Subject: A4 pen plotter for our rental fleet

Hello,

We rent out office and event equipment, and customers keep asking for a machine that writes letters and certificates with a real pen. Please design us an XY pen plotter for the desktop. It should take an A4 sheet and write on all of it, except under whatever holds the sheet down. We will take 2,000 a year. Price matters, but this is a middle-range machine, not a toy.

It must hold the customer's own pen, 9 to 13 mm thick and up to 30 g, upright or leaning by 15°. We want to set the pressure to suit the pen, somewhere between 1 and 2.5 N. It should draw at 200 mm/s in both directions, lift the pen at least 5 mm between strokes, and come back to the same point within 0.2 mm.

Everything rigid, through its whole movement, must stay within a 500 mm square of counter. Flexible leads may hang out behind. One person carries it, so 5 kg at most. It runs indoors from the 12 V, 1 A adapters we already stock (5.5 x 2.1 mm plug) and takes its drawings from a laptop over USB.

Hired machines get leaned on and knocked. Allow for a hand pressing down with 50 N at the worst spot of whatever carries the pen, and a 30 N knock on whatever grips it. Neither may tip the machine over or leave it bent. Our depot repairs units with hand tools and wants to replace worn parts one at a time.

The maker is a sheet-metal and turning shop. At this quantity it will not pay for moulds or press tools, and assembly is by hand on simple jigs.

Regards,
Fleet purchasing

## Design

## What the sheet and a leaning hand ask for

The pen needs strokes of 297 and 210 mm, plus a few millimetres for limit switches. The adapter gives 12 W for three motors, so I set about 0.55 A a phase. The 50 N hand is the hardest load, because it acts wherever the structure reaches furthest. Below, x runs along the sheet's long side, y across it and z up.

## An arm, a bridge or a moving bed

| Layout | At the brief's limits | Result |
|---|---|---|
| Bed moves, pen on a bridge | 2 x 297 = 594 mm of sweep along the long side; 420 mm along the short side, with a guided bed as well as a bridge | Too long, or two structures |
| Bridge on two rails | Stiffest, but needs a second guided end, kept in step with the first | More pieces to set by hand |
| Arm over the long side | 87 mm more reach; 405 + 87 = 492 mm deep | Almost no room left |
| Arm over the short side | 405 mm deep | Chosen |

The arm is a 20 x 20 mm profile with I = 6,900 mm⁴. The pen head weighs about 3 N (estimate) and hangs at most 240 mm beyond the arm's support. Sag is 3 x 240³ / (3 x 69,000 x 6,900) = 0.03 mm, which the pen never notices.

## Holding one end of the arm

With 50 N at the tip, the arm bends over the carriage plate's edge, 280 mm back. That is 14 N m, or 20 N/mm² in the arm, and about 0.8 mm of deflection.

The moment then reaches the beam through four V-wheels. I lay a 20 x 40 profile flat, so the wheel contacts are 38.6 mm apart. The inner pair carries 50 x (315 + 19.3) / 38.6 = 433 N. With the profile on edge the contacts would be 18.6 mm apart and the load 872 N.

The hand acts 62 mm beyond the front feet, a tipping moment of 3.1 N m. Behind those feet, the baseboard (13.4 N x 100 mm), travel motors (4 N x 305 mm) and beam with end plates (4.4 N x 253 mm) alone give 3.7 N m. The head at its outer stop takes off under 0.1 N m, so the machine stays down.

Wheels are 50 mm apart along the beam and the pen works up to 263 mm out. Wheel play therefore grows 5.3 times at the pen. The two inner wheels sit on eccentrics that take it up.

## Two motors that ride along

Two fixed motors and one long shared belt would lighten the carriage, but add pulleys and a belt that pulls the arm askew. The moving mass is only about 1.3 kg (estimate). At 2 m/s² it reaches 200 mm/s in 10 mm, so I let both travel motors ride.

| Axis | Needs | Has |
|---|---|---|
| Carriage | 1.3 x 2 = 2.6 N, plus rolling drag | 0.26 x 0.55 / 1.2 = 0.12 N m; at 5.1 mm radius 23 N peak, 16 N counted on |
| Head | 0.3 x 2 = 0.6 N, plus drag | the same |
| Pen lift | 5.3 N with a 30 g pen and the strongest spring setting | 7 N counted on |

Sixteen-tooth pulleys move 32 mm a turn. At 3,200 microsteps that is 0.01 mm each.

The carriage's belt lies still in the beam's outer slot. It rises behind the two outer wheels and wraps the pulley by about 147°, so no separate idlers are needed. The head's belt runs in the arm's side slots round an idler at the tip. Its ends fold round two fingers of the head plate, and toothed jaws clamp them.

## A pen that finds the paper itself

A screw drive would fix the pen's height. But the beam's screws are 20 mm apart in holes with 0.2 mm of play. That could tilt the arm by 0.01 rad, or 2.15 mm over the head's 215 mm stroke. A jig sets the arm level, and the pen must still forgive what remains.

So a cord only lifts the pen, by 9 mm. Weight and a light spring lower it, and it can follow the paper 3 mm below nominal. The slide weighs 0.63 N (estimate). Its plate is aluminium, as a steel one adds 0.3 N, and with a 30 g pen the weight alone would then press with 0.93 + 0.2 = 1.13 N. The spring's pin moves along a 13 mm slot, of which 3 mm are kept for low paper. To reach 2.5 N the spring needs (2.5 - 0.63) / (13 - 3) = 0.19 N/mm, and it adds 0.04 to 2.48 N over the whole slot. A miniature ball guide is meant to take knocks on the holder.

The clip's front lies within the pen's reach. The controller therefore lifts the pen before it seeks the limit switches, which clears the clip by 4 mm, and never lowers it there.

The pen lies in a 90° trough under a thumbscrew. Barrels of 8 to 13 mm fit.

## Flat plates, bar and profile

With no moulds or press tools, shapes come from flat sheet, round bar and sawn profile. Extrusion dies for two small pieces are the only shape tools I ask for.

| Pieces | Material | Process and its demands |
|---|---|---|
| Beam, arm, base rails | aluminium 6063-T6 | standard V-slot profile, sawn, anodised; beam ends tapped |
| End, carriage and idler plates, baseboard | steel DC01 | laser cut, no bends; nickel or black paint |
| Head and pen plates | aluminium 6061-T6 | laser cut; the head plate's finger edges milled round |
| Wheels, rollers, motor posts | acetal | turned from bar |
| Spacers, eccentrics, knurled nuts, thumbscrew, idler post | free-cutting steel 11SMnPb30 | turned; the eccentrics from hexagon bar |
| Lift drum | aluminium 6061-T6 | turned |
| Pen holder; belt jaws | aluminium 6061-T6; 6063-T6 | own extrusions, sawn and drilled; the holder also milled |
| Pen spring | stainless steel 304 | coiled without initial tension, which would spoil the softest setting |

Motors, GT2 belts and pulleys, ball bearings, ball guide, switches and paper clip are bought.

## Leads that move with the carriage

The controller hangs on 14 mm standoffs under the baseboard, between the rails. One loom runs along the slot of the rail beside it and loops freely to the carriage behind the machine. A second arches over the arm to the head. P-clips hold both where their free loops begin. Both limit switches ride on the carriage, so their wires end there.

## Assembly and depot repair

1. Fit the clip, power switch and controller to the baseboard, then the rails, feet and one end plate. Bolt on the beam.
2. Build the carriage on a fixture, slide it on, and close the beam with the other end plate.
3. Thread the beam's belt, set the eccentrics, then tension and anchor the belt.
4. Build the head, slide it on the arm, add the idler plate, and clamp and tension the second belt.
5. Plug in the motors and set the switch levers.

Wheels with their bearings, belts and motors can be replaced singly. The motor drivers are soldered in, so the controller is changed whole.

## Check against the brief

| Target | Verdict |
|---|---|
| Whole A4 sheet | Just met, except under clip and magnets: 314 x 215 mm between stops, but across the sheet the limit switch leaves under 0.5 mm to spare at the inner end. The outer end has no switch, and 1.8 mm stay free there even if the idler plate, which is the stop, sits 1 mm further in once the belt is tensioned. Along the sheet, a 13 mm pen writes 39.7 mm ahead of the arm's centre and so reaches 350 - 39.7 = 310.3 mm, and the clip holds the sheet's end at 309.5 mm. With the clip 12 mm further out, 8 to 11 mm at that end would be out of reach. The sheet overlaps board screws at the other end, so the three there are flush |
| Pens 9 to 13 mm, 30 g | Met: 8 to 13 mm |
| Upright or leaning 15° | Met: 0 to 20°. The layout is drawn for 18°; at 15°, and upright on a second pair of holes, the sheet lies 3 mm further out |
| Pressure 1 to 2.5 N | Met at the paper's nominal height: about 0.67 to 3.11 N, and 0.2 N more with a 30 g pen. Paper lying 3 mm low takes off 0.56 N, which the pin makes up: 3.11 - 0.56 = 2.55 N is left at its far end. That isn't sure until slide weight and guide drag are measured; if it falls short, the spring must be stiffer. Lifting takes about 5.3 of the 7 N |
| 200 mm/s | To be tested; 16 N against 2.6 N for acceleration, but rolling drag is unknown |
| Lift 5 mm | Met: 9 mm |
| Return within 0.2 mm | To be tested; it depends on wheel preload |
| 500 mm square | Met: 427 x 405 mm swept as drawn, 6 mm wider with a 13 mm pen |
| 5 kg | Met: 3.79 kg |
| 50 N hand | Tipping met. Bending to be tested: the arm sees 20 N/mm² and yields at about 170, but near one end the beam's two screws see 15.8 N m / 20 mm = 790 N and may slip in their holes. Their grip must be worked out before release, and dowel pins added if it is too low |
| 30 N knock | To be tested, once tipping and the bending of holder, head plate and roller bolts are worked out |
| 12 V, 1 A | To be tested with all motors holding; the socket fits the 5.5 x 2.1 mm plug |
| USB | To be tested: a USB-C socket on the controller's rear edge, beside the power socket, leads to its USB bridge, but the link is untried |
| Hand-tool repair | Met, with the controller as one unit; a new beam or arm also needs the levelling jig |
| Middle-range price | Not costed; parts, assembly and extrusion dies are still to be priced for 2,000 a year |

design.py (build123d, millimetres) builds the pieces and their assembly, and ends with product, the parts list, where each made piece names the folder of its shop programs. Its other words: bodies: what moves as one, the first standing still; joins: how the copies of a body hold; joints: a tree, each at 0 in the pose drawn; after: joints that move first; holds_by: the pair that keeps a setting, or hand, or load; stops: copies that meet at the end of a range; couples: gears, screws, belts and cables; followers: pushed along until they touch; springs: their two ends; cables: drawn only; order: each copy with the way it comes from, and how far; show: about six seconds of the product at work; yearly: how many are made in a year; spec: the ratings, loads, sizes and flows of such a product; drives: what moves each axis; tools: tool points with their payload. Part 1 of 3:

FILE: design.py
"""Desktop A4 pen plotter with a cantilever arm.

x runs along the beam toward the switch panel, the arm points to -y, and z is up.
"""

from functools import cache
from math import asin, atan2, cos, degrees, hypot, pi, radians, sin, tan

from build123d import *

UP = (Align.CENTER, Align.CENTER, Align.MIN)
DOWN = (Align.CENTER, Align.CENTER, Align.MAX)
ALONG_Y_FROM_0 = (Align.CENTER, Align.MIN, Align.CENTER)
CUT = Mode.SUBTRACT

# Metric threads: pitch and clearance hole
PITCH = {2: 0.4, 2.5: 0.45, 3: 0.5, 4: 0.7, 5: 0.8}
CLEAR = {2: 2.4, 2.5: 2.9, 3: 3.4, 4: 4.5, 5: 5.5}
# Close holes for the screws that place beam, arm, head motor and rollers. Beam and arm are tightened on a jig that holds them level and square;
# without it the holes would let the pen stray 2.1 mm in height, which its slide still follows
FITTED = {3: 3.2, 5: 5.2}

LEAD = 0.3  # chamfer of bores and ends

# V-slot profile, 20 series
CELL = 20
HALF = CELL / 2
SLOT_MOUTH, SLOT_THROAT, SLOT_WIDE, SLOT_FLOOR = 9, 6.2, 11, 6
SLOT_LIP, SLOT_DEPTH = 1.8, 6.1
CORE_D, PROFILE_R = 4.2, 0.8
NUT_TOP, NUT_BOTTOM, NUT_TONGUE = 0.8, 4.6, 6  # a slot nut: its depths under the profile's face, and its width in the throat

# Base
BASE_L = 390
FOOT_D, FOOT_H, FOOT_FLOOR = 18, 8, 3
FOOT_Y = (14, -253)
RAIL_L, RAIL_Y0 = 290, -265
RAIL_X = (HALF, BASE_L - HALF)
RAIL_Z = FOOT_H + HALF
END_W, END_H, END_T, END_R = 50, 90, 2, 3
END_FOOT_PITCH = 39
BEAM_Z = FOOT_H + END_H - HALF
BEAM_TAP = 12
BELT_SLOT_Y, BELT_SLOT, BELT_TAIL = 15, (2, 7), 12
ANCHOR_X = (3.5, BASE_L - 3.5)  # belt anchors in the beam's outboard slot

# Baseboard and what it carries
BOARD_W, BOARD_T, BOARD_R = 225, 2, 1
BOARD_EDGE = 0.3  # chamfer round both faces, where a hand lifts the machine
BOARD_Z = FOOT_H + CELL
DECK = BOARD_Z + BOARD_T
BOARD_MID = RAIL_Y0 + BOARD_W / 2
BOARD_SCREWS = [(x, y) for x in RAIL_X for y in (-45, -240, -260)]
PAPER, PAPER_T, PAPER_AT = (297, 210), 0.1, (12.5, -260.5)  # A4 to ISO 216, pushed against the clip's plate
SCALE_X0, SCALE_L, SCALE_STEP, SCALE_MARGIN, TICK_L, SCALE_LINE = 2.5, 300, 10, 2.5, 2, (0.3, 0.3)
PCB_AT, PCB_PITCH, PCB_T, PCB_R = (341.5, -69), 48, 1.6, 2  # placed by its four screws
PCB_SPAN = ((-72, -40), (28, 28.5))  # outline of the controller
LOOM_X, JACK_X, USB_X, ROCKER_LEAD_X = -5, -63, -44, 11  # sockets along its edges
LOOM_SOCKET, ROCKER_SOCKET = (17.9, 9.6, 6), (7.4, 7, 6.1)  # JST PHD, 16 ways, and JST XH, 2 ways
JACK_LEGS, JACK_SLOT = [(0, -13.7, 0), (0, -7.7, 0), (-4.7, -10.7, 90)], (3, 1)  # from the jack's mouth
PCB_HOLE, STANDOFF_L = 3.2, 14
PCB_Z = BOARD_Z - STANDOFF_L - PCB_T
PCB_TOP = PCB_Z + PCB_T
PCB_HOLES = [(i * PCB_PITCH / 2, j * PCB_PITCH / 2) for i in (-1, 1) for j in (-1, 1)]
FLUSH_POST, *PCB_POSTS = [(PCB_AT[0] + x, PCB_AT[1] + y) for x, y in PCB_HOLES]
FLUSH_SCREWS = [FLUSH_POST, *BOARD_SCREWS[:3]]  # the sheet reaches over board screws at the end away from the clip
SPARE_SCREW = (327, BOARD_SCREWS[-1][1])  # fills a spare thread past the sheet's corner, and holds nothing
FLUSH_HEAD = 5.6
PAUSE_AT, PAUSE_D, PAUSE_HOLE = (358, -54), 6, 6.6
ROCKER_AT, ROCKER_CUTOUT = (363, -121), (13, 19.2)  # KCD1 panel cut-out
ROCKER_R, ROCKER_W, ROCKER_PIVOT = 8.7, 11.6, 1
CLIP_AXIS, CLIP_RISE, CLIP_W, CLIP_REACH, CLIP_WIRE, CLIP_T = 328.5, 4, 92, 23, 1.6, 0.6
CLIP_SCREWS = [(318, BOARD_MID + side * 37) for side in (-1, 1)]
MAGNETS = [(24, -60, 75), (24, -253, -25), (283, -251, -10)]

# GT2 belts, pulleys and idler
BELT_PITCH, BELT_W = 2, 6
BELT_BACK, BELT_LAND, BELT_TIP, TOOTH_R = 0.38, 0.26, 1.0, 0.55  # from the cord line
TEETH, IDLER_TEETH = 16, 20
PITCH_R, IDLER_R = (teeth * BELT_PITCH / (2 * pi) for teeth in (TEETH, IDLER_TEETH))
TIP_D = {TEETH: 9.66, IDLER_TEETH: 12.2}
GROOVE_R, GROOVE_DEPTH, GROOVE_FLARE, TIP_R, TOOTH_L = 0.6, 0.76, 15, 0.15, 7  # GT2 groove
HUB_D, HUB_L, FLANGE_T = 13, 7, 0.8
IDLER_FLANGE = 15  # both flanges stand above the belt's back, 13.5 across
IDLER_RING, IDLER_SHIM_T = 4.6, 0.5  # the bolt clamps only the inner rings of the idler's bearings

# NEMA 17 steppers
MOTOR_W, MOTOR_HOLES, PILOT_D, PILOT_H, SHAFT_D, SHAFT_FLAT = 42.3, 31, 22, 2, 5, 2
TRAVEL_MOTOR_L, TRAVEL_SHAFT, LIFT_MOTOR_L, LIFT_SHAFT = 32, 20, 23, 20  # the lift shaft ends behind the thinnest pen, which passes it on the inboard holes
FRONT_BELL, REAR_BELL, TIE_SQUARE, TIE_SINK, MOTOR_TAP = 7.5, 9.5, 27, 1.8, 5
BELL_CORNER, STACK_CORNER = 6.5, 8.7
MOTOR_SQUARE = [(i * MOTOR_HOLES / 2, j * MOTOR_HOLES / 2) for i in (-1, 1) for j in (-1, 1)]
SOCKET = (16, 6.5, 9)  # JST PH, six ways: wide, standing out, high
SOCKET_BACK, PLUG_HEIGHT, PLUG_OUT = 1.5, 0.6, 2

# Carriage: x is counted from the arm's centre line
CARRIAGE_X = 222.5
PLATE_T, PLATE_R = 3, 4
PLATE_HALF, PLATE_OUT, TONGUE_HALF, TONGUE_END = 32, 40, 21, 73.5
LOWER_IN, UPPER_IN = -37, -39  # inboard edges; the lower one is the head's stop
RECESS_HALF, RECESS_SLANT, RECESS_Y = 15, 2, -34.5  # room in the upper plate for the head at home
TAB_X, TAB_HALF = 38, 19  # the tabs stop on the end plates, which leaves 314 mm of travel
MOTOR_Y = 52.5
HEAD_MOTOR_X = 0.2  # evens the room of the belt's two runs over the floors of the arm's slots: 0.4 each
PRELOAD = 0.05  # of wheels and rollers in their slots
AXLE_X, AXLE_Y, AXLE_L = 25, 30 - PRELOAD, 45
AXLES = [(i * AXLE_X, j * AXLE_Y) for j in (1, -1) for i in (-1, 1)]
WHEEL_D, WHEEL_W, TREAD = 24, 10.2, 5
WHEEL_BEARING, ROLLER_BEARING = (5, 16, 5), (5, 10, 4)  # 625 and MR105
SEAT_PRESS, SHIM_D, SHIM_T = 0.08, 8, 1  # inside the wheels
WHEEL_RIB, ROLLER_RIB = 9, 8.6  # bores of the ribs, which keep the shim in line for the axle
SPACER_D, SPACER_L, SPACER_BORE, SPACER_LEAD = 8, 6.5, 5.1, 0.15
ECC_AF, ECC_PILOT, ECC_PILOT_L, ECC_NOSE, ECC_THROW, ECC_HOLE = 9, 7.44, 2.5, 0.5, 0.5, 7.5
ECC_SEATS = [(x + ECC_THROW, y) for x, y in AXLES[2:]]
THUMB_NUT_D, THUMB_NUT_H, THUMB_COLLAR, THUMB_COLLAR_H = 15.6, 5, 8, 3.5
KNURL_EDGE, THUMB_SINK = 0.5, 1.2
WHEEL_STACK = 2 * WHEEL_BEARING[2] + SHIM_T
LOWER_TOP = BEAM_Z - WHEEL_STACK / 2 - SPACER_L
LOWER_Z = LOWER_TOP - PLATE_T
UPPER_Z = BEAM_Z + WHEEL_STACK / 2 + SHIM_T + SPACER_L
UPPER_TOP = UPPER_Z + PLATE_T
POST_D, POST_BORE, POST_L = 6.5, 3.2, 18
HUB_HOLE, ACCESS_D, CLIP_HOLE = 16, 10, (25, 0)
LOOM_D, BRANCH_D = 5, 4
LOOM_CLIP_W, LOOM_CLIP_REACH, LOOM_CLIP_TAIL, LOOM_CLIP_T = 9, 9, 6, 1.2  # P-clips hold the looms where their moving loops begin and end
ARM_L, ARM_ROOT = 345, 30
ARM_Z = UPPER_TOP + HALF
ARM_SCREWS = (24, -28)
IDLER_Y, IDLER_PLATE_L, IDLER_PLATE_NOSE, IDLER_PLATE_T = -324, 28, 7, 2
STOP_LUG, ROLLER_RELIEF = 6, (9, 1.5)  # the head plate stops on a lug of the idler plate, with its roller clear
IDLER_SCREWS, IDLER_SLOT = (13, 22), 2  # from the idler; the slots tension the belt
IDLER_POST_D, IDLER_NOSE_L = 6, 0.5
IDLER_POST_L = HALF - TOOTH_L / 2 - FLANGE_T

# Lever microswitches of D2F-L size: free about 9 from their holes, tripped at 6.8 +- 1.5. Each lever is set on test to trip 1 mm before its hard stop,
# which meets while the lever is still short of flat. The work starts 2 mm off the stops.
SWITCH, SWITCH_PITCH, SWITCH_HOLE_UP = (12.8, 6.5, 5.8), 6.5, 1.5
LEVER_T, LEVER_W, LEVER_EYE, LEVER_ANGLE, LEVER_PIVOT = 0.3, 4, 0.7, 16, (5.4, -5)
X_SWITCH, X_SWITCH_TURN = (-11, -31.1), 0
Y_SWITCH, Y_SWITCH_TURN = (30.9, 8), 100  # its case stays 1 mm behind the tab

# Head: u to the right, v above the arm's centre, w ahead of it
HEAD_Y = -139.5
HEAD_W0, HEAD_T = 11, 3
HEAD_FACE = HEAD_W0 + HEAD_T
WING_HALF, WING_TOP, WING_R = 34.5, 29, 3
FINGER_IN, FINGER_END, FINGER_R, FINGER_PILOT = 27.5, -4.5, 1.5, 1  # the belt folds round a finger's inner edge, which is fully rounded
FOLD_U, TAIL_END = FINGER_IN + FINGER_R, 50
JAW, JAW_AT, JAW_END, JAW_SEAT = (7, 13, 2), (31.5, 6.5), 3, 0.5  # a toothed jaw holds each belt end on its finger; its washer limits the squeeze to a fifth
NOTCH_IN, NOTCH_TOP, NOTCH_R, SHOULDER = 20, 3.5, 0.8, -9.5
BODY_HALF, BODY_END = 22, -48
HEAD_STOPS = (LOWER_IN - BODY_HALF, IDLER_Y + IDLER_PLATE_L + BODY_HALF)  # 215 apart; the pen crosses the sheet from 2 after the first to 3 before the second
ROLLER_D, ROLLER_W, ROLLER_V, ROLLER_BOLT = 15, 8, 15.5 - PRELOAD, 35
ROLLER_STACK = 2 * ROLLER_BEARING[2] + SHIM_T
TOP_ROLLERS = [(side * 30, ROLLER_V) for side in (-1, 1)]
LOW_ROLLERS = [(side * 15.5, -ROLLER_V) for side in (-1, 1)]
ROLLER_SLOT = (1, 5.3)  # the top rollers are pressed down on the arm in slots; all four bolts are tightened to 2.5 N m
JAW_SCREWS = [(side * JAW_AT[0], JAW_AT[1]) for side in (-1, 1)]
LIFT_V = 32.5
LIFT_SCREWS = [(u, LIFT_V + v) for u, v in MOTOR_SQUARE if v < 0]
LOOM_POSTS = [(side * (WING_HALF - WING_R), WING_TOP - WING_R) for side in (-1, 1)]
TOOL_HOLES = [(side * 19, -45) for side in (-1, 1)]
SPRING_PIN, SPRING_SLOT, SPARE_PIN = (-14.5, -30), 13, (18.5, -28)
GUIDE_L, GUIDE_W, GUIDE_H, GUIDE_PITCH, GUIDE_TOTAL = 45, 9, 6.5, 20, 10  # MGN9C
GUIDE_HOLE, GUIDE_SINK_D, GUIDE_SINK = 3.5, 6, 3.5
GUIDE_V = -28
GUIDE_SCREWS = [(0, GUIDE_V + side * GUIDE_PITCH / 2) for side in (-1, 1)]
BLOCK, BLOCK_HOLES, BLOCK_V, BLOCK_TAP = (20, 28.9, 8), (15, 10), -32.5, 3
DRUM_D, DRUM_L, DRUM_W0 = 12, 6.5, 17
DRUM_HUB, DRUM_GROOVE, DRUM_ROOT = 4.2, 1.2, 8  # the groove is 2.5 cords deep, and keeps the cord when it is slack
DRUM_SCREW, CORD_HOLE_AT = 150, (4.7, 60)  # angle of the set screw; radius and angle of the hole behind which the cord is knotted
CORD_D, EYE_T, EYE_BARREL, EYE_REACH = 0.8, 0.5, 2.2, 7.5  # the cord and the ring terminal at its lower end
CORD_R = (DRUM_ROOT + CORD_D) / 2

# Pen slide and holder
LIFT, SINK = 9, 3  # above the paper, and below it: slot and neck are longer by what the pen may have to follow
PEN_PLATE_T, PEN_PLATE_R = 2.5, 2
PEN_PLATE_W0 = HEAD_FACE + GUIDE_TOTAL
PEN_FACE = PEN_PLATE_W0 + PEN_PLATE_T
NECK_HALF, NECK_TOP, APRON_HALF, APRON_TOP, APRON_END = 11, 40.5, 16, 8, -47
SHAFT_SLOT = 6
CORD_PIN, SPRING_HOOK = (-13.5, -2.5), (-13.5, -10.5)
*BLOCK_SCREWS, PIVOT = [(i * BLOCK_HOLES[0] / 2, BLOCK_V + j * BLOCK_HOLES[1] / 2) for i in (-1, 1) for j in (-1, 1)]
LOCK_R = 10
LOCK_HOLES = [(side * PIVOT[0], PIVOT[1] + LOCK_R) for side in (-1, 1)]
TILT, TILT_MAX = 18, 20  # for an upright pen the holder changes to the plate's inboard holes, which bring the tip back over the sheet
HOLDER_X, HOLDER_Y, TROUGH_H, VEE_FLOOR = (-7, 8), (-37, 14), 9.5, 4
HOOK_T, HOOK_GAP, EAR_T, EAR_R, THUMB_Y, GUSSET_Y = 3.5, 22.2, 3.5, 6, -12, 4  # the hook bears 300 N from the thumbscrew
PIVOT_SEAT, LOCK_SEAT, SEAT_D = 3, 2.8, 6.4  # screw seats under the pen
BACK_RELIEF = 1.9  # in the holder's back, over the head of the block screw under either pivot
KNOB_D, KNOB_H, KNOB_NECK, KNOB_NECK_H, KNOB_SHANK, KNOB_RUN_OUT = 11, 3.5, 5, 2.5, 14.5, 1
PEN_D, PEN_L, PEN_BALL = 8, 110, 0.5
PEN_W = VEE_FLOOR + PEN_D / 2 / sin(radians(45))
SPRING_D, SPRING_WIRE, SPRING_COILS, SPRING_FREE = 3.5, 0.4, 40, 22.2  # 0.19 N a mm without initial tension, on top of the slide's weight of 0.63 N
SPRING_W, PIN_HEAD_W, KEEPER_W = 20.2, 22, 16.6  # the spring, and the screw head and nut that keep its loops on


# ---------------------------------------------------------------- shared features

def drill(d, places):
    """Round holes in the sketch that is being drawn."""
    with Locations(*places):
        Circle(d / 2, mode=CUT)


def corners(sketch, *places):
    """The vertices of a sketch that lie at these places or at their mirror images in x."""
    return [p for p in sketch.vertices() if any(hypot(abs(p.X) - x, p.Y - y) < 0.01 for x, y in places)]


def mirrored(half):
    """A closed outline from its right half."""
    return [*half, *[(-x, y) for x, y in reversed(half)]]


def rim(part, *ends):
    """The outermost circles at the lower (0) or upper (-1) end of a round piece."""
    return [part.edges().filter_by(GeomType.CIRCLE).group_by(Axis.Z)[end].sort_by(SortBy.RADIUS)[-1] for end in ends]


def mouth(part, *ends):
    """The innermost circles at those ends."""
    return [part.edges().filter_by(GeomType.CIRCLE).group_by(Axis.Z)[end].sort_by(SortBy.RADIUS)[0] for end in ends]


def profile_section(cells):
    """Section of a V-slot profile, one or two cells wide."""
    throat, wide, floor = SLOT_THROAT / 2, SLOT_WIDE / 2, HALF - SLOT_DEPTH
    slot = mirrored([(SLOT_FLOOR / 2, floor), (wide, floor + wide - SLOT_FLOOR / 2), (wide, HALF - SLOT_LIP),
                     (throat, HALF - SLOT_LIP), (throat, HALF - SLOT_MOUTH / 2 + throat), (SLOT_MOUTH / 2, HALF)])
    cores = [((i - (cells - 1) / 2) * CELL, 0) for i in range(cells)]
    with BuildSketch() as section:
        RectangleRounded(cells * CELL, CELL, PROFILE_R)
        with Locations(*[Location(core, turn) for core in cores for turn in (0, 180)], Location(cores[0], 90), Location(cores[-1], -90)):
            Polygon(*slot, align=None, mode=CUT)
        drill(CORE_D, cores)
        if cells == 2:
            Polygon(*mirrored([(2.8, -8.2), (2.8, -6.1), (6.1, -2.8), (6.1, 2.8), (2.8, 6.1), (2.8, 8.2)]), align=None, mode=CUT)
    return section.sketch


def belt_line(stations, left=0.0):
    """A line that wraps stations (x, y, r) in turn, moved aside to its left.

    r > 0 turns left and r < 0 right; if the last station is the first, the line closes.
    """
    circles = [(Vector(x, y), r - left) for x, y, r in stations]
    runs = []
    for (a, ra), (b, rb) in zip(circles, circles[1:]):
        heading = atan2((b - a).Y, (b - a).X) - asin((rb - ra) / (b - a).length)
        right = Vector(sin(heading), -cos(heading))
        runs.append(Edge.make_line(a + right * ra, b + right * rb))
    after = runs[1:] + runs[:1] * (stations[0] == stations[-1])
    return Wire(runs + [Edge.make_tangent_arc(a @ 1, a % 1, b @ 0) for a, b in zip(runs, after)])


@cache
def belt_teeth(stations):
    """Centres of the teeth, which lie on the belt's left."""
    cord = belt_line(stations)
    along = [(n + 0.5) * BELT_PITCH / cord.length for n in range(int(cord.length / BELT_PITCH))]
    return [cord @ s + (cord % s).rotate(Axis.Z, 90) * (BELT_TIP - TOOTH_R) for s in along]


def clocking(stations, x, y):
    """The angle at which a wheel at this place meets a tooth of the belt."""
    tooth = min(belt_teeth(stations), key=lambda p: hypot(p.X - x, p.Y - y))
    return degrees(atan2(tooth.Y - y, tooth.X - x))


def gt2_groove(depth):
    """A groove that opens toward +x at x = 0: a round root between flared flanks."""
    centre, (x, y) = GROOVE_R - depth, polar(GROOVE_R, 90 + GROOVE_FLARE)
    wide = y + (TIP_R - centre - x) * tan(radians(GROOVE_FLARE))
    with BuildSketch() as groove:
        with Locations((centre, 0)):
            Circle(GROOVE_R)
        Polygon((centre + x, -y), (TIP_R, -wide), (TIP_R, wide), (centre + x, y), align=None)
    return groove.sketch


def polar(r, angle):
    return r * cos(radians(angle)), r * sin(radians(angle))


# ---------------------------------------------------------------- base

def make_beam():
    with BuildPart() as beam:
        extrude(profile_section(2), BASE_L)
        for end in (Plane.XY.reverse(), Plane.XY.offset(BASE_L)):
            with Locations(end), GridLocations(CELL, 0, 2, 1):
                Hole(5 / 2, BEAM_TAP)
    return beam.part


def make_base_rail():
    with BuildPart() as rail:
        extrude(profile_section(1), RAIL_L)
    return rail.part


def make_end_plate():
    with BuildPart() as plate:
        with BuildSketch():
            RectangleRounded(END_W, END_H, END_R, align=(Align.CENTER, Align.MIN))
            drill(FITTED[5], [(side * HALF, END_H - HALF) for side in (-1, 1)])
            drill(FITTED[5], [(side * END_FOOT_PITCH / 2, HALF) for side in (-1, 1)])
            with Locations((-BELT_SLOT_Y, END_H - HALF), (BELT_SLOT_Y, END_H - HALF)):
                Rectangle(*BELT_SLOT, mode=CUT)
        extrude(amount=END_T)
    return plate.part


def scale_lines():
    """The frame and the 10 mm ticks by which the sheet is aligned."""
    x0, x1, y0, y1 = SCALE_X0, SCALE_X0 + SCALE_L, PAPER_AT[1] - SCALE_MARGIN, PAPER_AT[1] + PAPER[1] + SCALE_MARGIN
    frame = [((x0, y0), (x1, y0)), ((x1, y0), (x1, y1)), ((x1, y1), (x0, y1)), ((x0, y1), (x0, y0))]
    along = [((x0 + x, y), (x0 + x, y + tick)) for y, tick in ((y0, TICK_L), (y1, -TICK_L)) for x in range(SCALE_STEP, SCALE_L, SCALE_STEP)]
    across = [((x0, PAPER_AT[1] + y), (x0 + TICK_L, PAPER_AT[1] + y)) for y in range(0, PAPER[1] + 1, SCALE_STEP)]
    return frame, along + across


def baseboard_blank():
    (width, depth), (frame, ticks) = SCALE_LINE, scale_lines()
    with BuildPart() as board:
        with BuildSketch():
            with Locations((BASE_L / 2, BOARD_MID)):
                RectangleRounded(BASE_L, BOARD_W, BOARD_R)
            drill(CLEAR[3], BOARD_SCREWS[3:] + PCB_POSTS + CLIP_SCREWS)
            drill(3, [SPARE_SCREW])
            drill(PAUSE_HOLE, [PAUSE_AT])
            with Locations(ROCKER_AT):
                Rectangle(*ROCKER_CUTOUT, mode=CUT)
        extrude(amount=BOARD_T)
        with Locations(*[(*at, BOARD_T) for at in FLUSH_SCREWS]):
            CounterSinkHole(CLEAR[3] / 2, FLUSH_HEAD / 2 + 0.1, counter_sink_angle=90)
        with BuildSketch(Plane.XY.offset(BOARD_T)):
            for (x0, y0), (x1, y1) in frame + ticks:
                with Locations(((x0 + x1) / 2, (y0 + y1) / 2)):
                    Rectangle(abs(x1 - x0) + width, abs(y1 - y0) + width)
        extrude(amount=-depth, mode=CUT)
    return board.part


def make_baseboard():
    with BuildPart() as board:
        add(baseboard_blank())
        levels = board.faces().filter_by(Plane.XY).group_by(Axis.Z)
        faces = [max(levels[side], key=lambda face: face.bounding_box().size.X) for side in (0, -1)]
        chamfer([edge for face in faces for edge in face.outer_wire().edges()], BOARD_EDGE)
    return board.part


def make_controller():
    (x0, y0), (x1, y1) = PCB_SPAN
    with BuildPart() as board:
        with BuildSketch():
            with Locations(((x0 + x1) / 2, (y0 + y1) / 2)):
                RectangleRounded(x1 - x0, y1 - y0, PCB_R)
            drill(PCB_HOLE, PCB_HOLES)
            with Locations(*[Location((JACK_X + x, y1 + y), turn) for x, y, turn in JACK_LEGS]):
                SlotOverall(*JACK_SLOT, mode=CUT)
        extrude(amount=PCB_T)
    return board.part


# ---------------------------------------------------------------- carriage and arm

def carriage_outline(inboard, recess=(), tab=()):
    """Both carriage plates: a body over the four axles and a tongue for the motor."""
    ends = [(PLATE_HALF, PLATE_OUT), (TONGUE_HALF, PLATE_OUT), (TONGUE_HALF, TONGUE_END)]
    with BuildSketch() as outline:
        Polygon(*mirrored([*recess, (PLATE_HALF, inboard), *tab, *ends]), align=None)
        fillet(corners(outline, (PLATE_HALF, inboard), *ends), PLATE_R)
        fillet(corners(outline, *recess, *tab), 1.5)
    return outline.sketch


def switch_holes(at, turn):
    return [(at[0] + x, at[1] + y) for x, y in (polar(side * SWITCH_PITCH / 2, turn) for side in (-1, 1))]


SWITCH_SCREWS = switch_holes(X_SWITCH, X_SWITCH_TURN) + switch_holes(Y_SWITCH, Y_SWITCH_TURN)
MOTOR_SCREWS = [(x, MOTOR_Y + y) for x, y in MOTOR_SQUARE]
POST_SCREWS = [(HEAD_MOTOR_X + x, y) for x, y in MOTOR_SCREWS]


def make_upper_plate():
    with BuildPart() as plate:
        with BuildSketch():
            add(carriage_outline(UPPER_IN, recess=[(RECESS_HALF, RECESS_Y), (RECESS_HALF + RECESS_SLANT, UPPER_IN)]))
            drill(CLEAR[5], AXLES[:2])
            drill(FITTED[5], [(0, y) for y in ARM_SCREWS])
            with Locations(*AXLES[2:]):  # the inboard axles follow their eccentrics
                SlotCenterToCenter(2 * ECC_THROW, CLEAR[5], rotation=90, mode=CUT)
            drill(HUB_HOLE, [(HEAD_MOTOR_X, MOTOR_Y)])
            drill(FITTED[3], POST_SCREWS)
            drill(3, [CLIP_HOLE])
        extrude(amount=PLATE_T)
    return plate.part


def make_lower_plate():
    with BuildPart() as plate:
        with BuildSketch():
            add(carriage_outline(LOWER_IN, tab=[(PLATE_HALF, -TAB_HALF), (TAB_X, -TAB_HALF), (TAB_X, TAB_HALF), (PLATE_HALF, TAB_HALF)]))
            drill(CLEAR[5], AXLES[:2])
            drill(ECC_HOLE, ECC_SEATS)
            drill(ACCESS_D, [(0, y) for y in ARM_SCREWS])
            drill(PILOT_D + 0.3, [(0, MOTOR_Y)])  # NEMA 17 face
            drill(CLEAR[3], MOTOR_SCREWS)
            drill(2, SWITCH_SCREWS)
        extrude(amount=PLATE_T)
    return plate.part


def wheel_section(d, width, bearing, rib_bore):
    """Half section of a V-wheel: a 90 degree tread, and two bearing seats that end on a rib."""
    seat, rib, side = (bearing[1] - SEAT_PRESS) / 2, rib_bore / 2, d / 2 - (width - TREAD) / 2
    half = [(rib, SHIM_T / 2), (seat, SHIM_T / 2), (seat, width / 2 - LEAD), (seat + LEAD, width / 2), (side, width / 2), (d / 2, TREAD / 2)]
    return half + [(r, -z) for r, z in reversed(half)]


def make_wheel():
    with BuildPart() as wheel:
        with BuildSketch(Plane.XZ):
            Polygon(*wheel_section(WHEEL_D, WHEEL_W, WHEEL_BEARING, WHEEL_RIB), align=None)
        revolve(axis=Axis.Z)
    return wheel.part


def make_roller():
    with BuildPart() as roller:
        with BuildSketch(Plane.XZ):
            Polygon(*wheel_section(ROLLER_D, ROLLER_W, ROLLER_BEARING, ROLLER_RIB), align=None)
        revolve(axis=Axis.Z)
    return roller.part


def make_spacer():
    with BuildPart() as spacer:
        Cylinder(SPACER_D / 2, SPACER_L, align=UP)
        Hole(SPACER_BORE / 2)
        chamfer(rim(spacer, 0, -1), LEAD)
        chamfer(mouth(spacer, 0, -1), SPACER_LEAD)
    return spacer.part


def make_eccentric():
    with BuildPart() as eccentric:
        with BuildSketch():
            RegularPolygon(ECC_AF / 2, 6, major_radius=False)
        extrude(amount=SPACER_L - ECC_NOSE)
        with Locations((0, 0, -ECC_PILOT_L)):
            Cylinder(ECC_PILOT / 2, ECC_PILOT_L + SPACER_L, align=UP)
        chamfer(rim(eccentric, 0), LEAD)
        with Locations((-ECC_THROW, 0)):
            Hole(SPACER_BORE / 2)
    return eccentric.part


def make_knurled_nut():
    with BuildPart() as nut:
        with Locations((0, 0, THUMB_COLLAR_H)):
            Cylinder(THUMB_NUT_D / 2, THUMB_NUT_H, align=UP)
        chamfer(rim(nut, 0, -1), KNURL_EDGE)
        Cylinder(THUMB_COLLAR / 2, THUMB_COLLAR_H, align=UP)
        Hole(5 / 2)
        chamfer(mouth(nut, 0), LEAD)
        chamfer(mouth(nut, -1), THUMB_SINK)
    return nut.part


def make_motor_post():
    with BuildPart() as post:
        Cylinder(POST_D / 2, POST_L, align=UP)
        Hole(POST_BORE / 2)
        chamfer(mouth(post, 0), LEAD)
    return post.part


def make_idler_post():
    with BuildPart() as post:
        Cylinder(IDLER_POST_D / 2, IDLER_POST_L - IDLER_NOSE_L, align=UP)
        Cylinder(IDLER_RING / 2, IDLER_POST_L, align=UP)  # the nose bears on the inner ring only
        Hole(POST_BORE / 2)
    return post.part


def make_arm():
    with BuildPart() as arm:
        extrude(profile_section(1), ARM_L)
    return arm.part


def make_idler_plate():
    with BuildPart() as plate:
        with BuildSketch() as outline:
            with Locations((0, HALF - IDLER_PLATE_NOSE)):
                Rectangle(CELL, IDLER_PLATE_L + IDLER_PLATE_NOSE - HALF, align=(Align.CENTER, Align.MIN))
                Circle(HALF)
            with Locations((0, IDLER_PLATE_L)):
                Rectangle(HEAD_FACE, STOP_LUG, align=Align.MAX)
                Rectangle(*ROLLER_RELIEF, align=(Align.CENTER, Align.MAX), mode=CUT)
            fillet(outline.vertices().filter_by_position(Axis.Y, IDLER_PLATE_L - STOP_LUG, IDLER_PLATE_L), 0.6)
            drill(CLEAR[3], [(0, 0)])
            with Locations(*[(0, y) for y in IDLER_SCREWS]):
                SlotCenterToCenter(IDLER_SLOT, CLEAR[3], rotation=90, mode=CUT)
        extrude(amount=IDLER_PLATE_T)
    return plate.part


# ---------------------------------------------------------------- pen head

def head_plate_blank():
    notch = [(BODY_HALF, SHOULDER), (NOTCH_IN, SHOULDER), (NOTCH_IN, NOTCH_TOP), (FINGER_IN, NOTCH_TOP), (FINGER_IN, FINGER_END), (WING_HALF, FINGER_END)]
    with BuildPart() as plate:
        with BuildSketch() as outline:
            Polygon(*mirrored([(BODY_HALF, BODY_END), *notch, (WING_HALF, WING_TOP)]), align=None)
            fillet(corners(outline, (BODY_HALF, BODY_END), (WING_HALF, WING_TOP)), WING_R)
            fillet(corners(outline, *notch), NOTCH_R)
            drill(PILOT_D + 0.3, [(0, LIFT_V)])  # NEMA 17 face
            drill(CLEAR[3], LIFT_SCREWS)
            drill(FITTED[5], LOW_ROLLERS)
            with Locations(*TOP_ROLLERS):
                SlotCenterToCenter(*ROLLER_SLOT, rotation=90, mode=CUT)
            drill(2.5, JAW_SCREWS)
            drill(3, LOOM_POSTS + TOOL_HOLES + GUIDE_SCREWS)
            drill(3, [SPARE_PIN])
            with Locations((SPRING_PIN[0], SPRING_PIN[1] - SPRING_SLOT / 2)):  # the pin's place sets the pen force
                SlotCenterToCenter(SPRING_SLOT, 3, rotation=90, mode=CUT)
        extrude(amount=HEAD_T)
    return plate.part


ROUNDING_END = (FINGER_IN - FINGER_PILOT / 2, NOTCH_TOP - NOTCH_R)


def make_head_plate():
    u, v = ROUNDING_END
    with BuildPart() as plate:
        add(head_plate_blank())
        for side in (-1, 1):  # the rounding of a finger, and its run-out in the notch's corner
            with BuildSketch(Plane.XZ.offset(-v)) as rounding:
                with Locations((side * (u + FOLD_U) / 2, HEAD_T / 2)):
                    Rectangle(FOLD_U - u, HEAD_T + 2)
                drill(2 * FINGER_R, [(side * FOLD_U, HEAD_T / 2)])
            extrude(amount=v - FINGER_END, mode=CUT)
            revolve(rounding.sketch, Axis((side * u, v, 0), (0, 0, side)), 180, mode=CUT)
    return plate.part


def jaw_section():
    """The extrusion: three GT2 grooves in its underside."""
    width, _, thick = JAW
    with BuildSketch() as section:
        Rectangle(width, thick, align=(Align.CENTER, Align.MIN))
        with Locations(*[Location((k * BELT_PITCH, 0), -90) for k in (-1, 0, 1)]):
            add(gt2_groove(GROOVE_DEPTH + BELT_BACK + BELT_LAND - JAW_SEAT), mode=CUT)
    return section.sketch


def make_belt_jaw():
    """Its screw hole is on the z axis."""
    with BuildPart() as jaw:
        with BuildSketch(Plane.XZ.offset(-JAW_END)):
            add(jaw_section())
        extrude(amount=JAW[1])
        Hole(CLEAR[2.5] / 2)
    return jaw.part


def make_drum():
    with BuildPart() as drum:
        Cylinder(DRUM_D / 2, DRUM_L, align=UP)
        Hole(SHAFT_D / 2)
        chamfer(rim(drum, 0, -1) + mouth(drum, 0, -1), LEAD)
        with BuildSketch(Plane.XY.offset(DRUM_HUB)):
            Circle(DRUM_D / 2)
            Circle(DRUM_ROOT / 2, mode=CUT)
        extrude(amount=DRUM_GROOVE, mode=CUT)
        with Locations(polar(*CORD_HOLE_AT)):
            Cylinder(DRUM_GROOVE / 2, DRUM_HUB, align=UP, mode=CUT)
        with Locations(Location((0, 0, DRUM_HUB / 2), DRUM_SCREW)):
            Cylinder(2.5 / 2, DRUM_D, align=UP, rotation=(0, 90, 0), mode=CUT)
    return drum.part


def make_pen_plate():
    half = [(APRON_HALF, APRON_END), (APRON_HALF, APRON_TOP), (NECK_HALF, APRON_TOP), (NECK_HALF, NECK_TOP)]
    with BuildPart() as plate:
        with BuildSketch() as outline:
            Polygon(*mirrored(half), align=None)
            fillet(outline.vertices(), PEN_PLATE_R)
            with Locations((0, LIFT_V + (SINK - LIFT) / 2)):  # the motor's shaft limits the stroke in this slot
                SlotCenterToCenter(LIFT + SINK, SHAFT_SLOT, rotation=90, mode=CUT)
            drill(CLEAR[3], [*BLOCK_SCREWS, PIVOT])
            drill(3, LOCK_HOLES)
            drill(2.5, [CORD_PIN, SPRING_HOOK])
        extrude(amount=PEN_PLATE_T)
    return plate.part


def holder_section():
    """The extrusion: a V-trough, and a hook that reaches over it."""
    left, right = HOLDER_X
    lip, top = TROUGH_H - VEE_FLOOR, HOOK_GAP + EAR_T
    with BuildSketch() as section:
        Polygon((left, 0), (right + HOOK_T, 0), (right + HOOK_T, top), (-EAR_R, top), (-EAR_R, HOOK_GAP), (right, HOOK_GAP),
                (right, TROUGH_H), (lip, TROUGH_H), (0, VEE_FLOOR), (-lip, TROUGH_H), (left, TROUGH_H), align=None)
        fillet(corners(section, (right + HOOK_T, top)), 3)
        fillet(corners(section, (right, HOOK_GAP)), 1)
    return section.sketch


def hook_outline():
    """The hook seen from the side (y, z): a band with a gusset at its root."""
    top = HOOK_GAP + EAR_T
    return [(THUMB_Y - EAR_R, 0), (GUSSET_Y, 0), (THUMB_Y + EAR_R, TROUGH_H), (THUMB_Y + EAR_R, top), (THUMB_Y - EAR_R, top)]


def make_pen_holder():
    length = HOLDER_Y[1] - HOLDER_Y[0]
    with BuildPart() as holder:
        with BuildSketch(Plane.XZ.offset(-HOLDER_Y[1])):
            add(holder_section())
        extrude(amount=length)
        with BuildPart(mode=Mode.INTERSECT):
            with BuildSketch(Plane.YZ):
                Polygon(*hook_outline(), align=None)
            extrude(amount=HOLDER_X[1] + HOOK_T, both=True)
            with Locations((HOLDER_X[0], HOLDER_Y[0])):
                Box(HOLDER_X[1] - HOLDER_X[0], length, TROUGH_H, align=Align.MIN)
        with BuildSketch(Plane.XY.offset(HOOK_GAP)):
            with Locations((-EAR_R, THUMB_Y)):
                Rectangle(2 * EAR_R, 2 * EAR_R)
            drill(2 * EAR_R, [(0, THUMB_Y)])
            with Locations((0, THUMB_Y)):
                Circle(3 / 2)
        extrude(amount=EAR_T, mode=CUT)
        with Locations((0, 0, TROUGH_H)):
            CounterBoreHole(CLEAR[3] / 2, SEAT_D / 2, TROUGH_H - PIVOT_SEAT)
        for width, floor in ((CLEAR[3], 0), (SEAT_D, LOCK_SEAT)):  # curved slot of the lock screw
            with BuildSketch(Plane.XY.offset(floor)):
                SlotArc(Edge.make_circle(LOCK_R, start_angle=90, end_angle=90 + TILT_MAX), width)
            extrude(amount=TROUGH_H, mode=CUT)
        with BuildSketch():
            SlotArc(Edge.make_circle(BLOCK_HOLES[1], start_angle=270, end_angle=270 + TILT_MAX), SEAT_D)
        extrude(amount=BACK_RELIEF, mode=CUT)
    return holder.part


def make_thumbscrew():
    with BuildPart() as screw:
        with Locations((0, 0, KNOB_NECK_H)):
            Cylinder(KNOB_D / 2, KNOB_H, align=UP)
        Cylinder(KNOB_NECK / 2, KNOB_NECK_H, align=UP)
        Cylinder(3 / 2, KNOB_SHANK, align=DOWN)
        chamfer(rim(screw, 0, -1), KNURL_EDGE)
    return screw.part


SPRING_OVER = (2.5 + SPRING_WIRE) / 2  # from a pin's axis to the wire of the loop round it
SPRING_L = hypot(SPRING_HOOK[0] - SPRING_PIN[0], SPRING_HOOK[1] - SPRING_PIN[1]) + 2 * SPRING_OVER


def make_pen_spring():
    inside, loop = SPRING_D / 2 - SPRING_WIRE, (SPRING_D - SPRING_WIRE) / 2
    with BuildPart() as spring:
        Cylinder(SPRING_D / 2, SPRING_L, align=UP)
        Hole(inside)
        with Locations((0, 0, loop), (0, 0, SPRING_L - loop)):
            Cylinder(inside, SPRING_D, rotation=(90, 0, 0), mode=CUT)
    return spring.part


# ---------------------------------------------------------------- belts

# Each belt is one length off the roll, drawn as the run that keeps its shape and the part that travels along it
ANCHOR_Y = CELL - SLOT_DEPTH + BELT_TIP
ON_WHEEL = WHEEL_D / 2 + BELT_BACK
ON_FINGER = BELT_BACK + 0.03
# The beam's belt lies in the outboard slot. Its bight rises behind both outboard wheels and wraps the pulley between them.
# Its way is 458 long. The 60 that are over give a grip at the rear to tension it, and are trimmed once the rear anchor is tight.
BEAM_RUN = ((BASE_L + END_T + BELT_TAIL, ANCHOR_Y + 1.8, 0), (BASE_L - 2, ANCHOR_Y + 5, -5), (-END_T, ANCHOR_Y, 0))
BIGHT_END = (AXLE_X + 5.5, ANCHOR_Y + BELT_BACK + BELT_TIP)
BIGHT = ((*BIGHT_END, 0), (AXLE_X, AXLE_Y, -ON_WHEEL), (0, MOTOR_Y, PITCH_R), (-AXLE_X, AXLE_Y, -ON_WHEEL), (-BIGHT_END[0], BIGHT_END[1], 0))
# The arm's belt runs round pulley and idler. Each end is folded round a finger of the head plate, and its teeth lie in the jaw's grooves.
RUN_X = -HEAD_W0 + ON_FINGER
ARM_RUN = ((HEAD_MOTOR_X, MOTOR_Y, PITCH_R), (RUN_X + 2, HEAD_Y + FOLD_U, 2), (RUN_X + 2, HEAD_Y - FOLD_U, 2), (0, IDLER_Y, IDLER_R), (HEAD_MOTOR_X, MOTOR_Y, PITCH_R))
FOLD = ((-HEAD_W0, FINGER_IN - ON_FINGER, 0), (FINGER_R - HEAD_FACE, FOLD_U, -FINGER_R - ON_FINGER), (10 - HEAD_FACE, WING_HALF + 1.5, -10 - ON_FINGER), (-HEAD_W0 - 1.2, TAIL_END, 0))


@cache
def make_belt(stations):
    back, land = belt_line(stations, -BELT_BACK), belt_line(stations, BELT_LAND)
    with BuildPart() as belt:
        with BuildSketch():
            if back.is_closed:
                make_face(back.edges())
                make_face(land.edges(), mode=CUT)
            else:
                make_face([*back.edges(), *land.edges(), *[Edge.make_line(back @ end, land @ end) for end in (0, 1)]])
            with Locations(*belt_teeth(stations)):
                Circle(TOOTH_R)
        extrude(amount=BELT_W / 2, both=True)
    return belt.part


def toothed_wheel(teeth, flange_d):
    """GT2 teeth from z = 0 up, between two flanges."""
    tip = TIP_D[teeth] / 2
    with BuildPart() as wheel:
        with BuildSketch() as section:
            Circle(tip)
            with PolarLocations(tip, teeth):
                add(gt2_groove(GROOVE_DEPTH), mode=CUT)
            fillet([p for p in section.vertices() if hypot(p.X, p.Y) > tip - 0.01], TIP_R)
        extrude(amount=TOOTH_L)
        with Locations((0, 0, -FLANGE_T), (0, 0, TOOTH_L)):
            Cylinder(flange_d / 2, FLANGE_T, align=UP)
    return wheel.part


@cache
def make_pulley():
    with BuildPart() as pulley:
        add(toothed_wheel(TEETH, HUB_D))
        Cylinder(HUB_D / 2, HUB_L, align=DOWN)
        Hole(SHAFT_D / 2)
        chamfer(rim(pulley, 0, -1) + mouth(pulley, 0, -1), LEAD)
        with Locations((0, 0, -HUB_L / 2)):  # set screw on the shaft's flat
            Cylinder(3 / 2, HUB_D, align=UP, rotation=(0, 90, 0), mode=CUT)
    return pulley.part

def make_idler():
    """With the outer rings of its bearings, which lie a little below its faces."""
    with BuildPart() as idler:
        add(toothed_wheel(IDLER_TEETH, IDLER_FLANGE))
        Hole(IDLER_RING / 2 + 0.01)
        with Locations((0, 0, -FLANGE_T), (0, 0, TOOTH_L + FLANGE_T)):
            Cylinder(3.5, 0.4, mode=CUT)
    return idler.part


# ---------------------------------------------------------------- bought parts

def socket_screw(d, length, head_d, head_h, key, top):
    """A screw whose head bears on z = 0; top is the edge of its head, as a chamfer."""
    with BuildPart() as screw:
        Cylinder(head_d / 2, head_h, align=UP)
        Cylinder(d / 2, length, align=DOWN)
        chamfer(rim(screw, -1), top)
        chamfer(rim(screw, 0), 0.12 * d)
        with BuildSketch(Plane.XY.offset(head_h)):
            RegularPolygon(key / 2, 6, major_radius=False)
        extrude(amount=-0.55 * head_h, mode=CUT)
    return screw.part


@cache
def make_cap_screw(d, length):
    head, key = {2: (3.8, 1.5), 2.5: (4.5, 2), 3: (5.5, 2.5), 5: (8.5, 4)}[d]
    return socket_screw(d, length, head, d, key, 0.09 * d)


@cache
def make_low_screw(length):
    return socket_screw(5, length, 9, 2, 3, 0.3)


@cache
def make_button_screw(d, length):
    head, height, key = 1.9 * d, 0.55 * d, {2.5: 1.5, 3: 2, 4: 2.5, 5: 3}[d]
    with BuildPart() as screw:
        with BuildSketch(Plane.XZ):
            with BuildLine():
                Polyline((0.42 * d, height), (0, height), (0, -length), (0.38 * d, -length), (d / 2, 0.12 * d - length), (d / 2, 0), (head / 2, 0), (head / 2, 0.15 * height))
                RadiusArc((0.42 * d, height), (head / 2, 0.15 * height), 1.1 * d)
            make_face()
        revolve(axis=Axis.Z)
        with BuildSketch(Plane.XY.offset(height)):
            RegularPolygon(key / 2, 6, major_radius=False)
        extrude(amount=-0.6 * height, mode=CUT)
    return screw.part


@cache
def make_flush_screw():
    with BuildPart() as screw:
        Cone(3 / 2, FLUSH_HEAD / 2, (FLUSH_HEAD - 3) / 2, align=DOWN)
        Cylinder(3 / 2, 5, align=DOWN)
        for turn in (0, 90):
            Box(2.8, 0.6, 0.9, align=DOWN, rotation=(0, 0, turn), mode=CUT)
    return screw.part


@cache
def make_set_screw(d, length):
    with BuildPart() as screw:
        Cylinder(d / 2, length, align=DOWN)
        chamfer(rim(screw, 0), 0.12 * d)
        with BuildSketch():
            RegularPolygon(d / 4, 6, major_radius=False)
        extrude(amount=-0.4 * length, mode=CUT)
    return screw.part


@cache
def make_hex(d, across, height, collar=0.0):
    """A nut, a lock nut with its collar, or a standoff."""
    with BuildPart() as nut:
        with BuildSketch():
            RegularPolygon(across / 2, 6, major_radius=False)
        extrude(amount=height)
        if collar:
            Cylinder(0.47 * across, height + collar, align=UP)
            fillet(rim(nut, -1), 0.7)
        Hole(d / 2)
    return nut.part


@cache
def make_ring(bore, outside, height):
    with BuildPart() as ring:
        Cylinder(outside / 2, height, align=UP)
        Hole(bore / 2)
    return ring.part


@cache
def make_outer_ring(inner, outside, width):
    """The outer ring of a ball bearing, with its shields set back from the faces."""
    with BuildPart() as ring:
        Cylinder(outside / 2, width, align=UP)
        chamfer(rim(ring, 0, -1), 0.15)
        Hole(inner / 2 + 0.01)
        with Locations((0, 0, 0), (0, 0, width)):
            Cylinder(0.44 * outside, 0.4, mode=CUT)
    return ring.part


@cache
def make_slot_nut(d):
    """Sliding nut for the 6 mm slot; z = 0 is the profile's face."""
    half = [(3.4, -NUT_BOTTOM), (4.8, -3.2), (4.8, -SLOT_LIP), (NUT_TONGUE / 2, -SLOT_LIP), (NUT_TONGUE / 2, -NUT_TOP)]
    with BuildPart() as nut:
        with BuildSketch(Plane.YZ):
            Polygon(*mirrored(half), align=None)
        extrude(amount=d / 2 + 1.5, both=True)
        Hole(d / 2)
    return nut.part


def make_foot():
    with BuildPart() as foot:
        Cone(FOOT_D / 2 - 1, FOOT_D / 2, FOOT_H, align=UP)
        fillet(rim(foot, 0), 1)
        Cylinder(4.5, FOOT_H - FOOT_FLOOR, align=UP, mode=CUT)
        Hole(CLEAR[4] / 2)
    return foot.part


@cache
def make_motor(length):
    """The case of a stepper: its face on z = 0, its socket toward +y."""
    with BuildPart() as motor:
        layers = ((0, FRONT_BELL, MOTOR_W, BELL_CORNER), (FRONT_BELL, length - REAR_BELL, MOTOR_W - 0.6, STACK_CORNER), (length - REAR_BELL, length, MOTOR_W, BELL_CORNER))
        for start, end, width, corner in layers:
            with BuildSketch(Plane.XY.offset(-end)) as section:
                Rectangle(width, width)
                chamfer(section.vertices(), corner)
                fillet(section.vertices(), 2)
            extrude(amount=end - start)
        Cylinder(PILOT_D / 2, PILOT_H, align=UP)
        chamfer(rim(motor, -1), 0.4)
        with Locations(*MOTOR_SQUARE):
            Hole(3 / 2, MOTOR_TAP)
        with Locations((0, 0, PILOT_H)):
            Hole(SHAFT_D / 2 + 0.03, length - 1)
        with Locations(Plane.XY.offset(-length).reverse()), GridLocations(TIE_SQUARE, TIE_SQUARE, 2, 2):
            CounterBoreHole(3 / 2, 2.95, TIE_SINK, depth=length - MOTOR_TAP - 0.1)
    return motor.part


@cache
def make_motor_shaft(length, out):
    with BuildPart() as shaft:
        with Locations((0, 0, 3 - length)):
            Cylinder(SHAFT_D / 2 - 0.005, length - 3 + out, align=UP)
        chamfer(rim(shaft, -1), 0.3)
        with Locations((SHAFT_FLAT, 0, PILOT_H + 2)):
            Box(1, SHAFT_D, out, align=(Align.MIN, Align.CENTER, Align.MIN), mode=CUT)
    return shaft.part


@cache
def make_socket(width, depth, height):
    """A keyed wire socket that opens toward +y."""
    with BuildPart() as socket:
        Box(width, depth, height, align=(Align.CENTER, Align.MIN, Align.MIN))
        with Locations((0, SOCKET_BACK, height / 2)):
            Box(width - 2, depth, height * PLUG_HEIGHT, align=ALONG_Y_FROM_0, mode=CUT)
            with Locations((0, 0, -height * PLUG_HEIGHT / 2)):
                Box(2, depth, 1.2, align=ALONG_Y_FROM_0, mode=CUT)
    return socket.part


@cache
def make_plug(width, depth, height):
    with BuildPart() as plug:
        with Locations((0, SOCKET_BACK, height / 2)):
            Box(width - 2 + 0.04, depth - SOCKET_BACK + PLUG_OUT, height * PLUG_HEIGHT, align=ALONG_Y_FROM_0)
            with Locations((0, 0, -height * PLUG_HEIGHT / 2)):
                Box(1.8, depth - SOCKET_BACK, 1, align=ALONG_Y_FROM_0)
        with Locations((0, depth + PLUG_OUT - 0.8, height / 2)):
            Box(width - 0.6, 0.8, height * PLUG_HEIGHT, align=ALONG_Y_FROM_0)
    return plug.part


@cache
def make_loom_clip(d):
    """A P-clip, closed on a loom of that diameter; its screw hole is on the z axis."""
    with BuildPart() as clip:
        with BuildSketch(Plane.XZ):
            with Locations((LOOM_CLIP_REACH, 0)):
                Rectangle(LOOM_CLIP_REACH + LOOM_CLIP_TAIL, LOOM_CLIP_T, align=(Align.MAX, Align.MIN))
            with Locations((LOOM_CLIP_REACH, LOOM_CLIP_T + d / 2)):
                Circle(d / 2 + LOOM_CLIP_T)
                Circle(d / 2, mode=CUT)
        extrude(amount=LOOM_CLIP_W / 2, both=True)
        Hole(CLEAR[3] / 2)
    return clip.part


def make_cord_eye():
    """A ring terminal, crimped on the cord; its barrel points to +y."""
    with BuildPart() as eye:
        with BuildSketch():
            Circle(2.5)
            Rectangle(EYE_BARREL / 2, EYE_REACH, align=(Align.CENTER, Align.MIN))
            drill(2.7, [(0, 0)])
        extrude(amount=EYE_T)
        with BuildSketch(Plane.XZ.offset(-EYE_REACH)):
            with Locations((0, EYE_BARREL / 2 + 0.1)):
                Circle(EYE_BARREL / 2)
                Circle(CORD_D / 2, mode=CUT)
        extrude(amount=4)
    return eye.part


def make_power_jack():
    """Barrel socket 5.5 x 2.1; its mouth is at y = 0."""
    with BuildPart() as jack:
        with BuildSketch(Plane.XZ):
            Rectangle(9, 6.5, align=(Align.CENTER, Align.MIN))
            with Locations((0, 6.5)):
                Circle(4)
        extrude(amount=14.4)
        Box(9, 3.5, 11, align=(Align.CENTER, Align.MAX, Align.MIN))
        with BuildSketch(Plane.XZ):
            with Locations((0, 6.5)):
                Circle(3.15)
                Circle(1, mode=CUT)
        extrude(amount=10, mode=CUT)
    return jack.part


def make_usb_socket():
    """USB-C socket; its mouth is at y = 0."""
    with BuildPart() as socket:
        with BuildSketch(Plane.XZ):
            with Locations((0, 1.6)):
                RectangleRounded(8.9, 3.2, 1.5)
        extrude(amount=7.3)
        with BuildSketch(Plane.XZ):
            with Locations((0, 1.6)):
                RectangleRounded(8.3, 2.6, 1.2)
                Rectangle(6.7, 0.7, mode=CUT)
        extrude(amount=6.3, mode=CUT)
    return socket.part


def make_guide_rail():
    with BuildPart() as rail:
        Box(GUIDE_W, GUIDE_L, GUIDE_H, align=UP)
        with Locations((-GUIDE_W / 2, 0, 4.5), (GUIDE_W / 2, 0, 4.5)):
            Cylinder(0.8, GUIDE_L, rotation=(90, 0, 0), mode=CUT)
        with Locations((0, 0, GUIDE_H)), GridLocations(0, GUIDE_PITCH, 1, 2):
            CounterBoreHole(GUIDE_HOLE / 2, GUIDE_SINK_D / 2, GUIDE_SINK)
    return rail.part


def make_guide_block():
    with BuildPart() as block:
        with Locations((0, 0, GUIDE_TOTAL)):
            Box(*BLOCK, align=DOWN)
        Box(GUIDE_W + 0.06, BLOCK[1], GUIDE_H + 0.3, align=UP, mode=CUT)
        with Locations((-GUIDE_W / 2 - 0.03, 0, 4.5), (GUIDE_W / 2 + 0.03, 0, 4.5)):
            Cylinder(0.78, BLOCK[1], rotation=(90, 0, 0))
        with Locations((0, 0, GUIDE_TOTAL)), GridLocations(*BLOCK_HOLES, 2, 2):
            Hole(3 / 2, BLOCK_TAP)
    return block.part


def make_limit_switch():
    """Lying under z = 0, holes on the x axis, the lever toward -y."""
    length, height, thick = SWITCH
    with BuildPart() as switch:
        with BuildSketch():
            with Locations((0, SWITCH_HOLE_UP)):
                Rectangle(length, height, align=(Align.CENTER, Align.MAX))
            drill(2.1, switch_holes((0, 0), 0))
        extrude(amount=-thick)
        with Locations((0, SWITCH_HOLE_UP, -thick / 2)), GridLocations(5.08, 0, 3, 1):
            Box(0.9, 3.5, 0.4, align=ALONG_Y_FROM_0)
        with Locations((*LEVER_PIVOT, -thick / 2)):
            Box(2, 1.8, thick)
            Box(3, 1.9, LEVER_W + 0.1, mode=CUT)
    return switch.part


def make_switch_lever():
    with BuildPart() as lever:
        with BuildSketch(Plane.XY.offset(-SWITCH[2] / 2)):
            with Locations(LEVER_PIVOT):
                Circle(LEVER_EYE)
                with Locations((0, LEVER_T - LEVER_EYE)):
                    Rectangle(SWITCH[0], LEVER_T, align=Align.MAX, rotation=LEVER_ANGLE)
        extrude(amount=LEVER_W / 2, both=True)
    return lever.part


def make_rocker_switch():
    width, length = ROCKER_CUTOUT[0] - 0.1, ROCKER_CUTOUT[1] - 0.1
    with BuildPart() as switch:
        Box(15.5, 21, 2, align=UP)
        Box(width, length, 11, align=DOWN)
        with BuildSketch(Plane.YZ):  # barbs that snap under the board
            Polygon(*mirrored([(length / 2, -7), (length / 2 + 0.55, -BOARD_T)]), align=None)
        extrude(amount=3, both=True)
        with Locations((0, 0, -ROCKER_R)):
            Box(ROCKER_W + 0.2, 2 * ROCKER_R + 0.2, 2 * ROCKER_R, align=UP, mode=CUT)
        with Locations((0, 0, -11)), GridLocations(0, 7, 1, 2):
            Box(4.8, 0.8, 6, align=DOWN)
    return switch.part


def make_rocker():
    """Switched on; its pivot is the origin."""
    with BuildPart() as rocker:
        with BuildSketch(Plane.YZ):
            Circle(ROCKER_R)
            drill(50, [(10.5, 27.4)])
        extrude(amount=ROCKER_W / 2, both=True)
        Cylinder(1, ROCKER_W + 0.2, rotation=(0, 90, 0))
    return rocker.part


PAUSE_TOP = DECK + 1.5 - PCB_TOP


def make_pause_switch():
    with BuildPart() as switch:
        Box(6, 6, 3.6, align=UP)
        Cylinder(1.7, PAUSE_TOP - 1.5, align=UP)
    return switch.part


def make_pause_cap():
    with BuildPart() as cap:
        Cylinder(PAUSE_D / 2, 5, align=DOWN)
        fillet(rim(cap, -1), 1.2)
        with Locations((0, 0, -1.5)):
            Cylinder(1.7, 4, align=DOWN, mode=CUT)
    return cap.part


CLIP_PAD = 3
CLIP_DROOP = degrees(asin((CLIP_RISE - PAPER_T - CLIP_PAD / 2) / (CLIP_REACH + CLIP_PAD / 2)))


def make_clip_base():
    """A plate rolled into a barrel that hides the spring; the origin is on the barrel's axis."""
    barrel, length = 3, CLIP_W - 6
    with BuildPart() as base:
        with BuildSketch(Plane.XY.offset(-CLIP_RISE)):
            RectangleRounded(CLIP_AXIS - PAPER_AT[0] - PAPER[0], length, 1, align=(Align.MAX, Align.CENTER))
            drill(CLEAR[3], [(x - CLIP_AXIS, y - BOARD_MID) for x, y in CLIP_SCREWS])
        extrude(amount=CLIP_T)
        with BuildSketch(Plane.XZ):
            Circle(barrel)
            with Locations((barrel, 0)):
                Rectangle(barrel + 1, CLIP_RISE, align=Align.MAX)
            Circle(CLIP_WIRE / 2 + 0.05, mode=CUT)
        extrude(amount=length / 2, both=True)
        with BuildSketch(Plane.XZ):  # the spring's tongue, which bears on the plate
            Polygon((-2, 0), (-10, CLIP_T - CLIP_RISE), (-8.6, CLIP_T - CLIP_RISE), (-2, -CLIP_T), align=None)
        extrude(amount=3.5, both=True)
    return base.part


def make_clip_bail():
    """Level as drawn here; the middle of its front is raised for a finger."""
    half = [(-CLIP_REACH, 8, 2.5), (-CLIP_REACH, 12, 0), (-CLIP_REACH, CLIP_W / 2, 0), (0, CLIP_W / 2, 0), (0, 5, 0)]
    with BuildPart() as bail:
        with BuildLine() as line:
            FilletPolyline(*[(x, -y, z) for x, y, z in reversed(half)], *half, radius=2)
        with BuildSketch(Plane(line.line @ 0, z_dir=line.line % 0)):
            Circle(CLIP_WIRE / 2)
        sweep(path=line.line)
    return bail.part


def make_clip_corner():
    """A cap on a corner of the bail; its legs run along +x and +y."""
    with BuildPart() as cap:
        with Locations((-CLIP_PAD / 2, -CLIP_PAD / 2)):
            for size in ((12, CLIP_PAD), (CLIP_PAD, 12)):
                Box(*size, CLIP_PAD, align=(Align.MIN, Align.MIN, Align.CENTER))
        fillet(cap.edges(), 0.4)
        with BuildLine() as line:
            FilletPolyline((12, 0), (0, 0), (0, 12), radius=2)
        with BuildSketch(Plane(line.line @ 0, z_dir=line.line % 0)):
            Circle(CLIP_WIRE / 2)
        sweep(path=line.line, mode=CUT)
    return cap.part


def make_magnet():
    with BuildPart() as magnet:
        Box(6, 3, 3, align=UP)
        chamfer(magnet.edges(), 0.2)
    return magnet.part


def make_paper():
    with BuildPart() as paper:
        Box(*PAPER, PAPER_T, align=Align.MIN)
    return paper.part


def make_pen():
    """Its ball at the origin."""
    r, cap = PEN_D / 2, PEN_L - 36
    with BuildPart() as pen:
        with BuildSketch(Plane.XZ):
            Polygon((0, 0), (PEN_BALL, 0), (1, 3), (2.4, 9), (3.2, 9), (r, 18), (r, cap), (r + 0.3, cap), (r + 0.3, PEN_L - 0.6), (r - 0.3, PEN_L), (0, PEN_L), align=None)
        revolve(axis=Axis.Z)
        Sphere(PEN_BALL)
        with BuildSketch(Plane.YZ):
            Polygon((-r, PEN_L - 2), (-r - 2, PEN_L - 3), (-r - 2, cap + 1), (-r - 1, cap + 1), (-r - 1, PEN_L - 9), (-r, PEN_L - 9), align=None)
        extrude(amount=1.4, both=True)
    return pen.part


# ---------------------------------------------------------------- places

def facing(origin, z_dir, x_dir=(1, 0, 0)):
    return Plane(origin, x_dir, z_dir).location


FLIP = Rot(180, 0, 0)
CARRIAGE = Pos(CARRIAGE_X, 0, 0)
HEAD = facing((CARRIAGE_X, HEAD_Y, ARM_Z), (-1, 0, 0), (0, -1, 0))
HOLDER = HEAD * Pos(*PIVOT, PEN_FACE) * Rot(0, 0, -TILT)
PEN_DROP = (ARM_Z + PIVOT[1] - DECK - PAPER_T - PEN_BALL) / cos(radians(TILT))
PEN = HOLDER * Pos(0, -PEN_DROP, PEN_W) * Rot(-90, 0, 0)
CLIP = Pos(CLIP_AXIS, BOARD_MID, DECK + CLIP_RISE)
PCB = Pos(*PCB_AT, PCB_TOP)
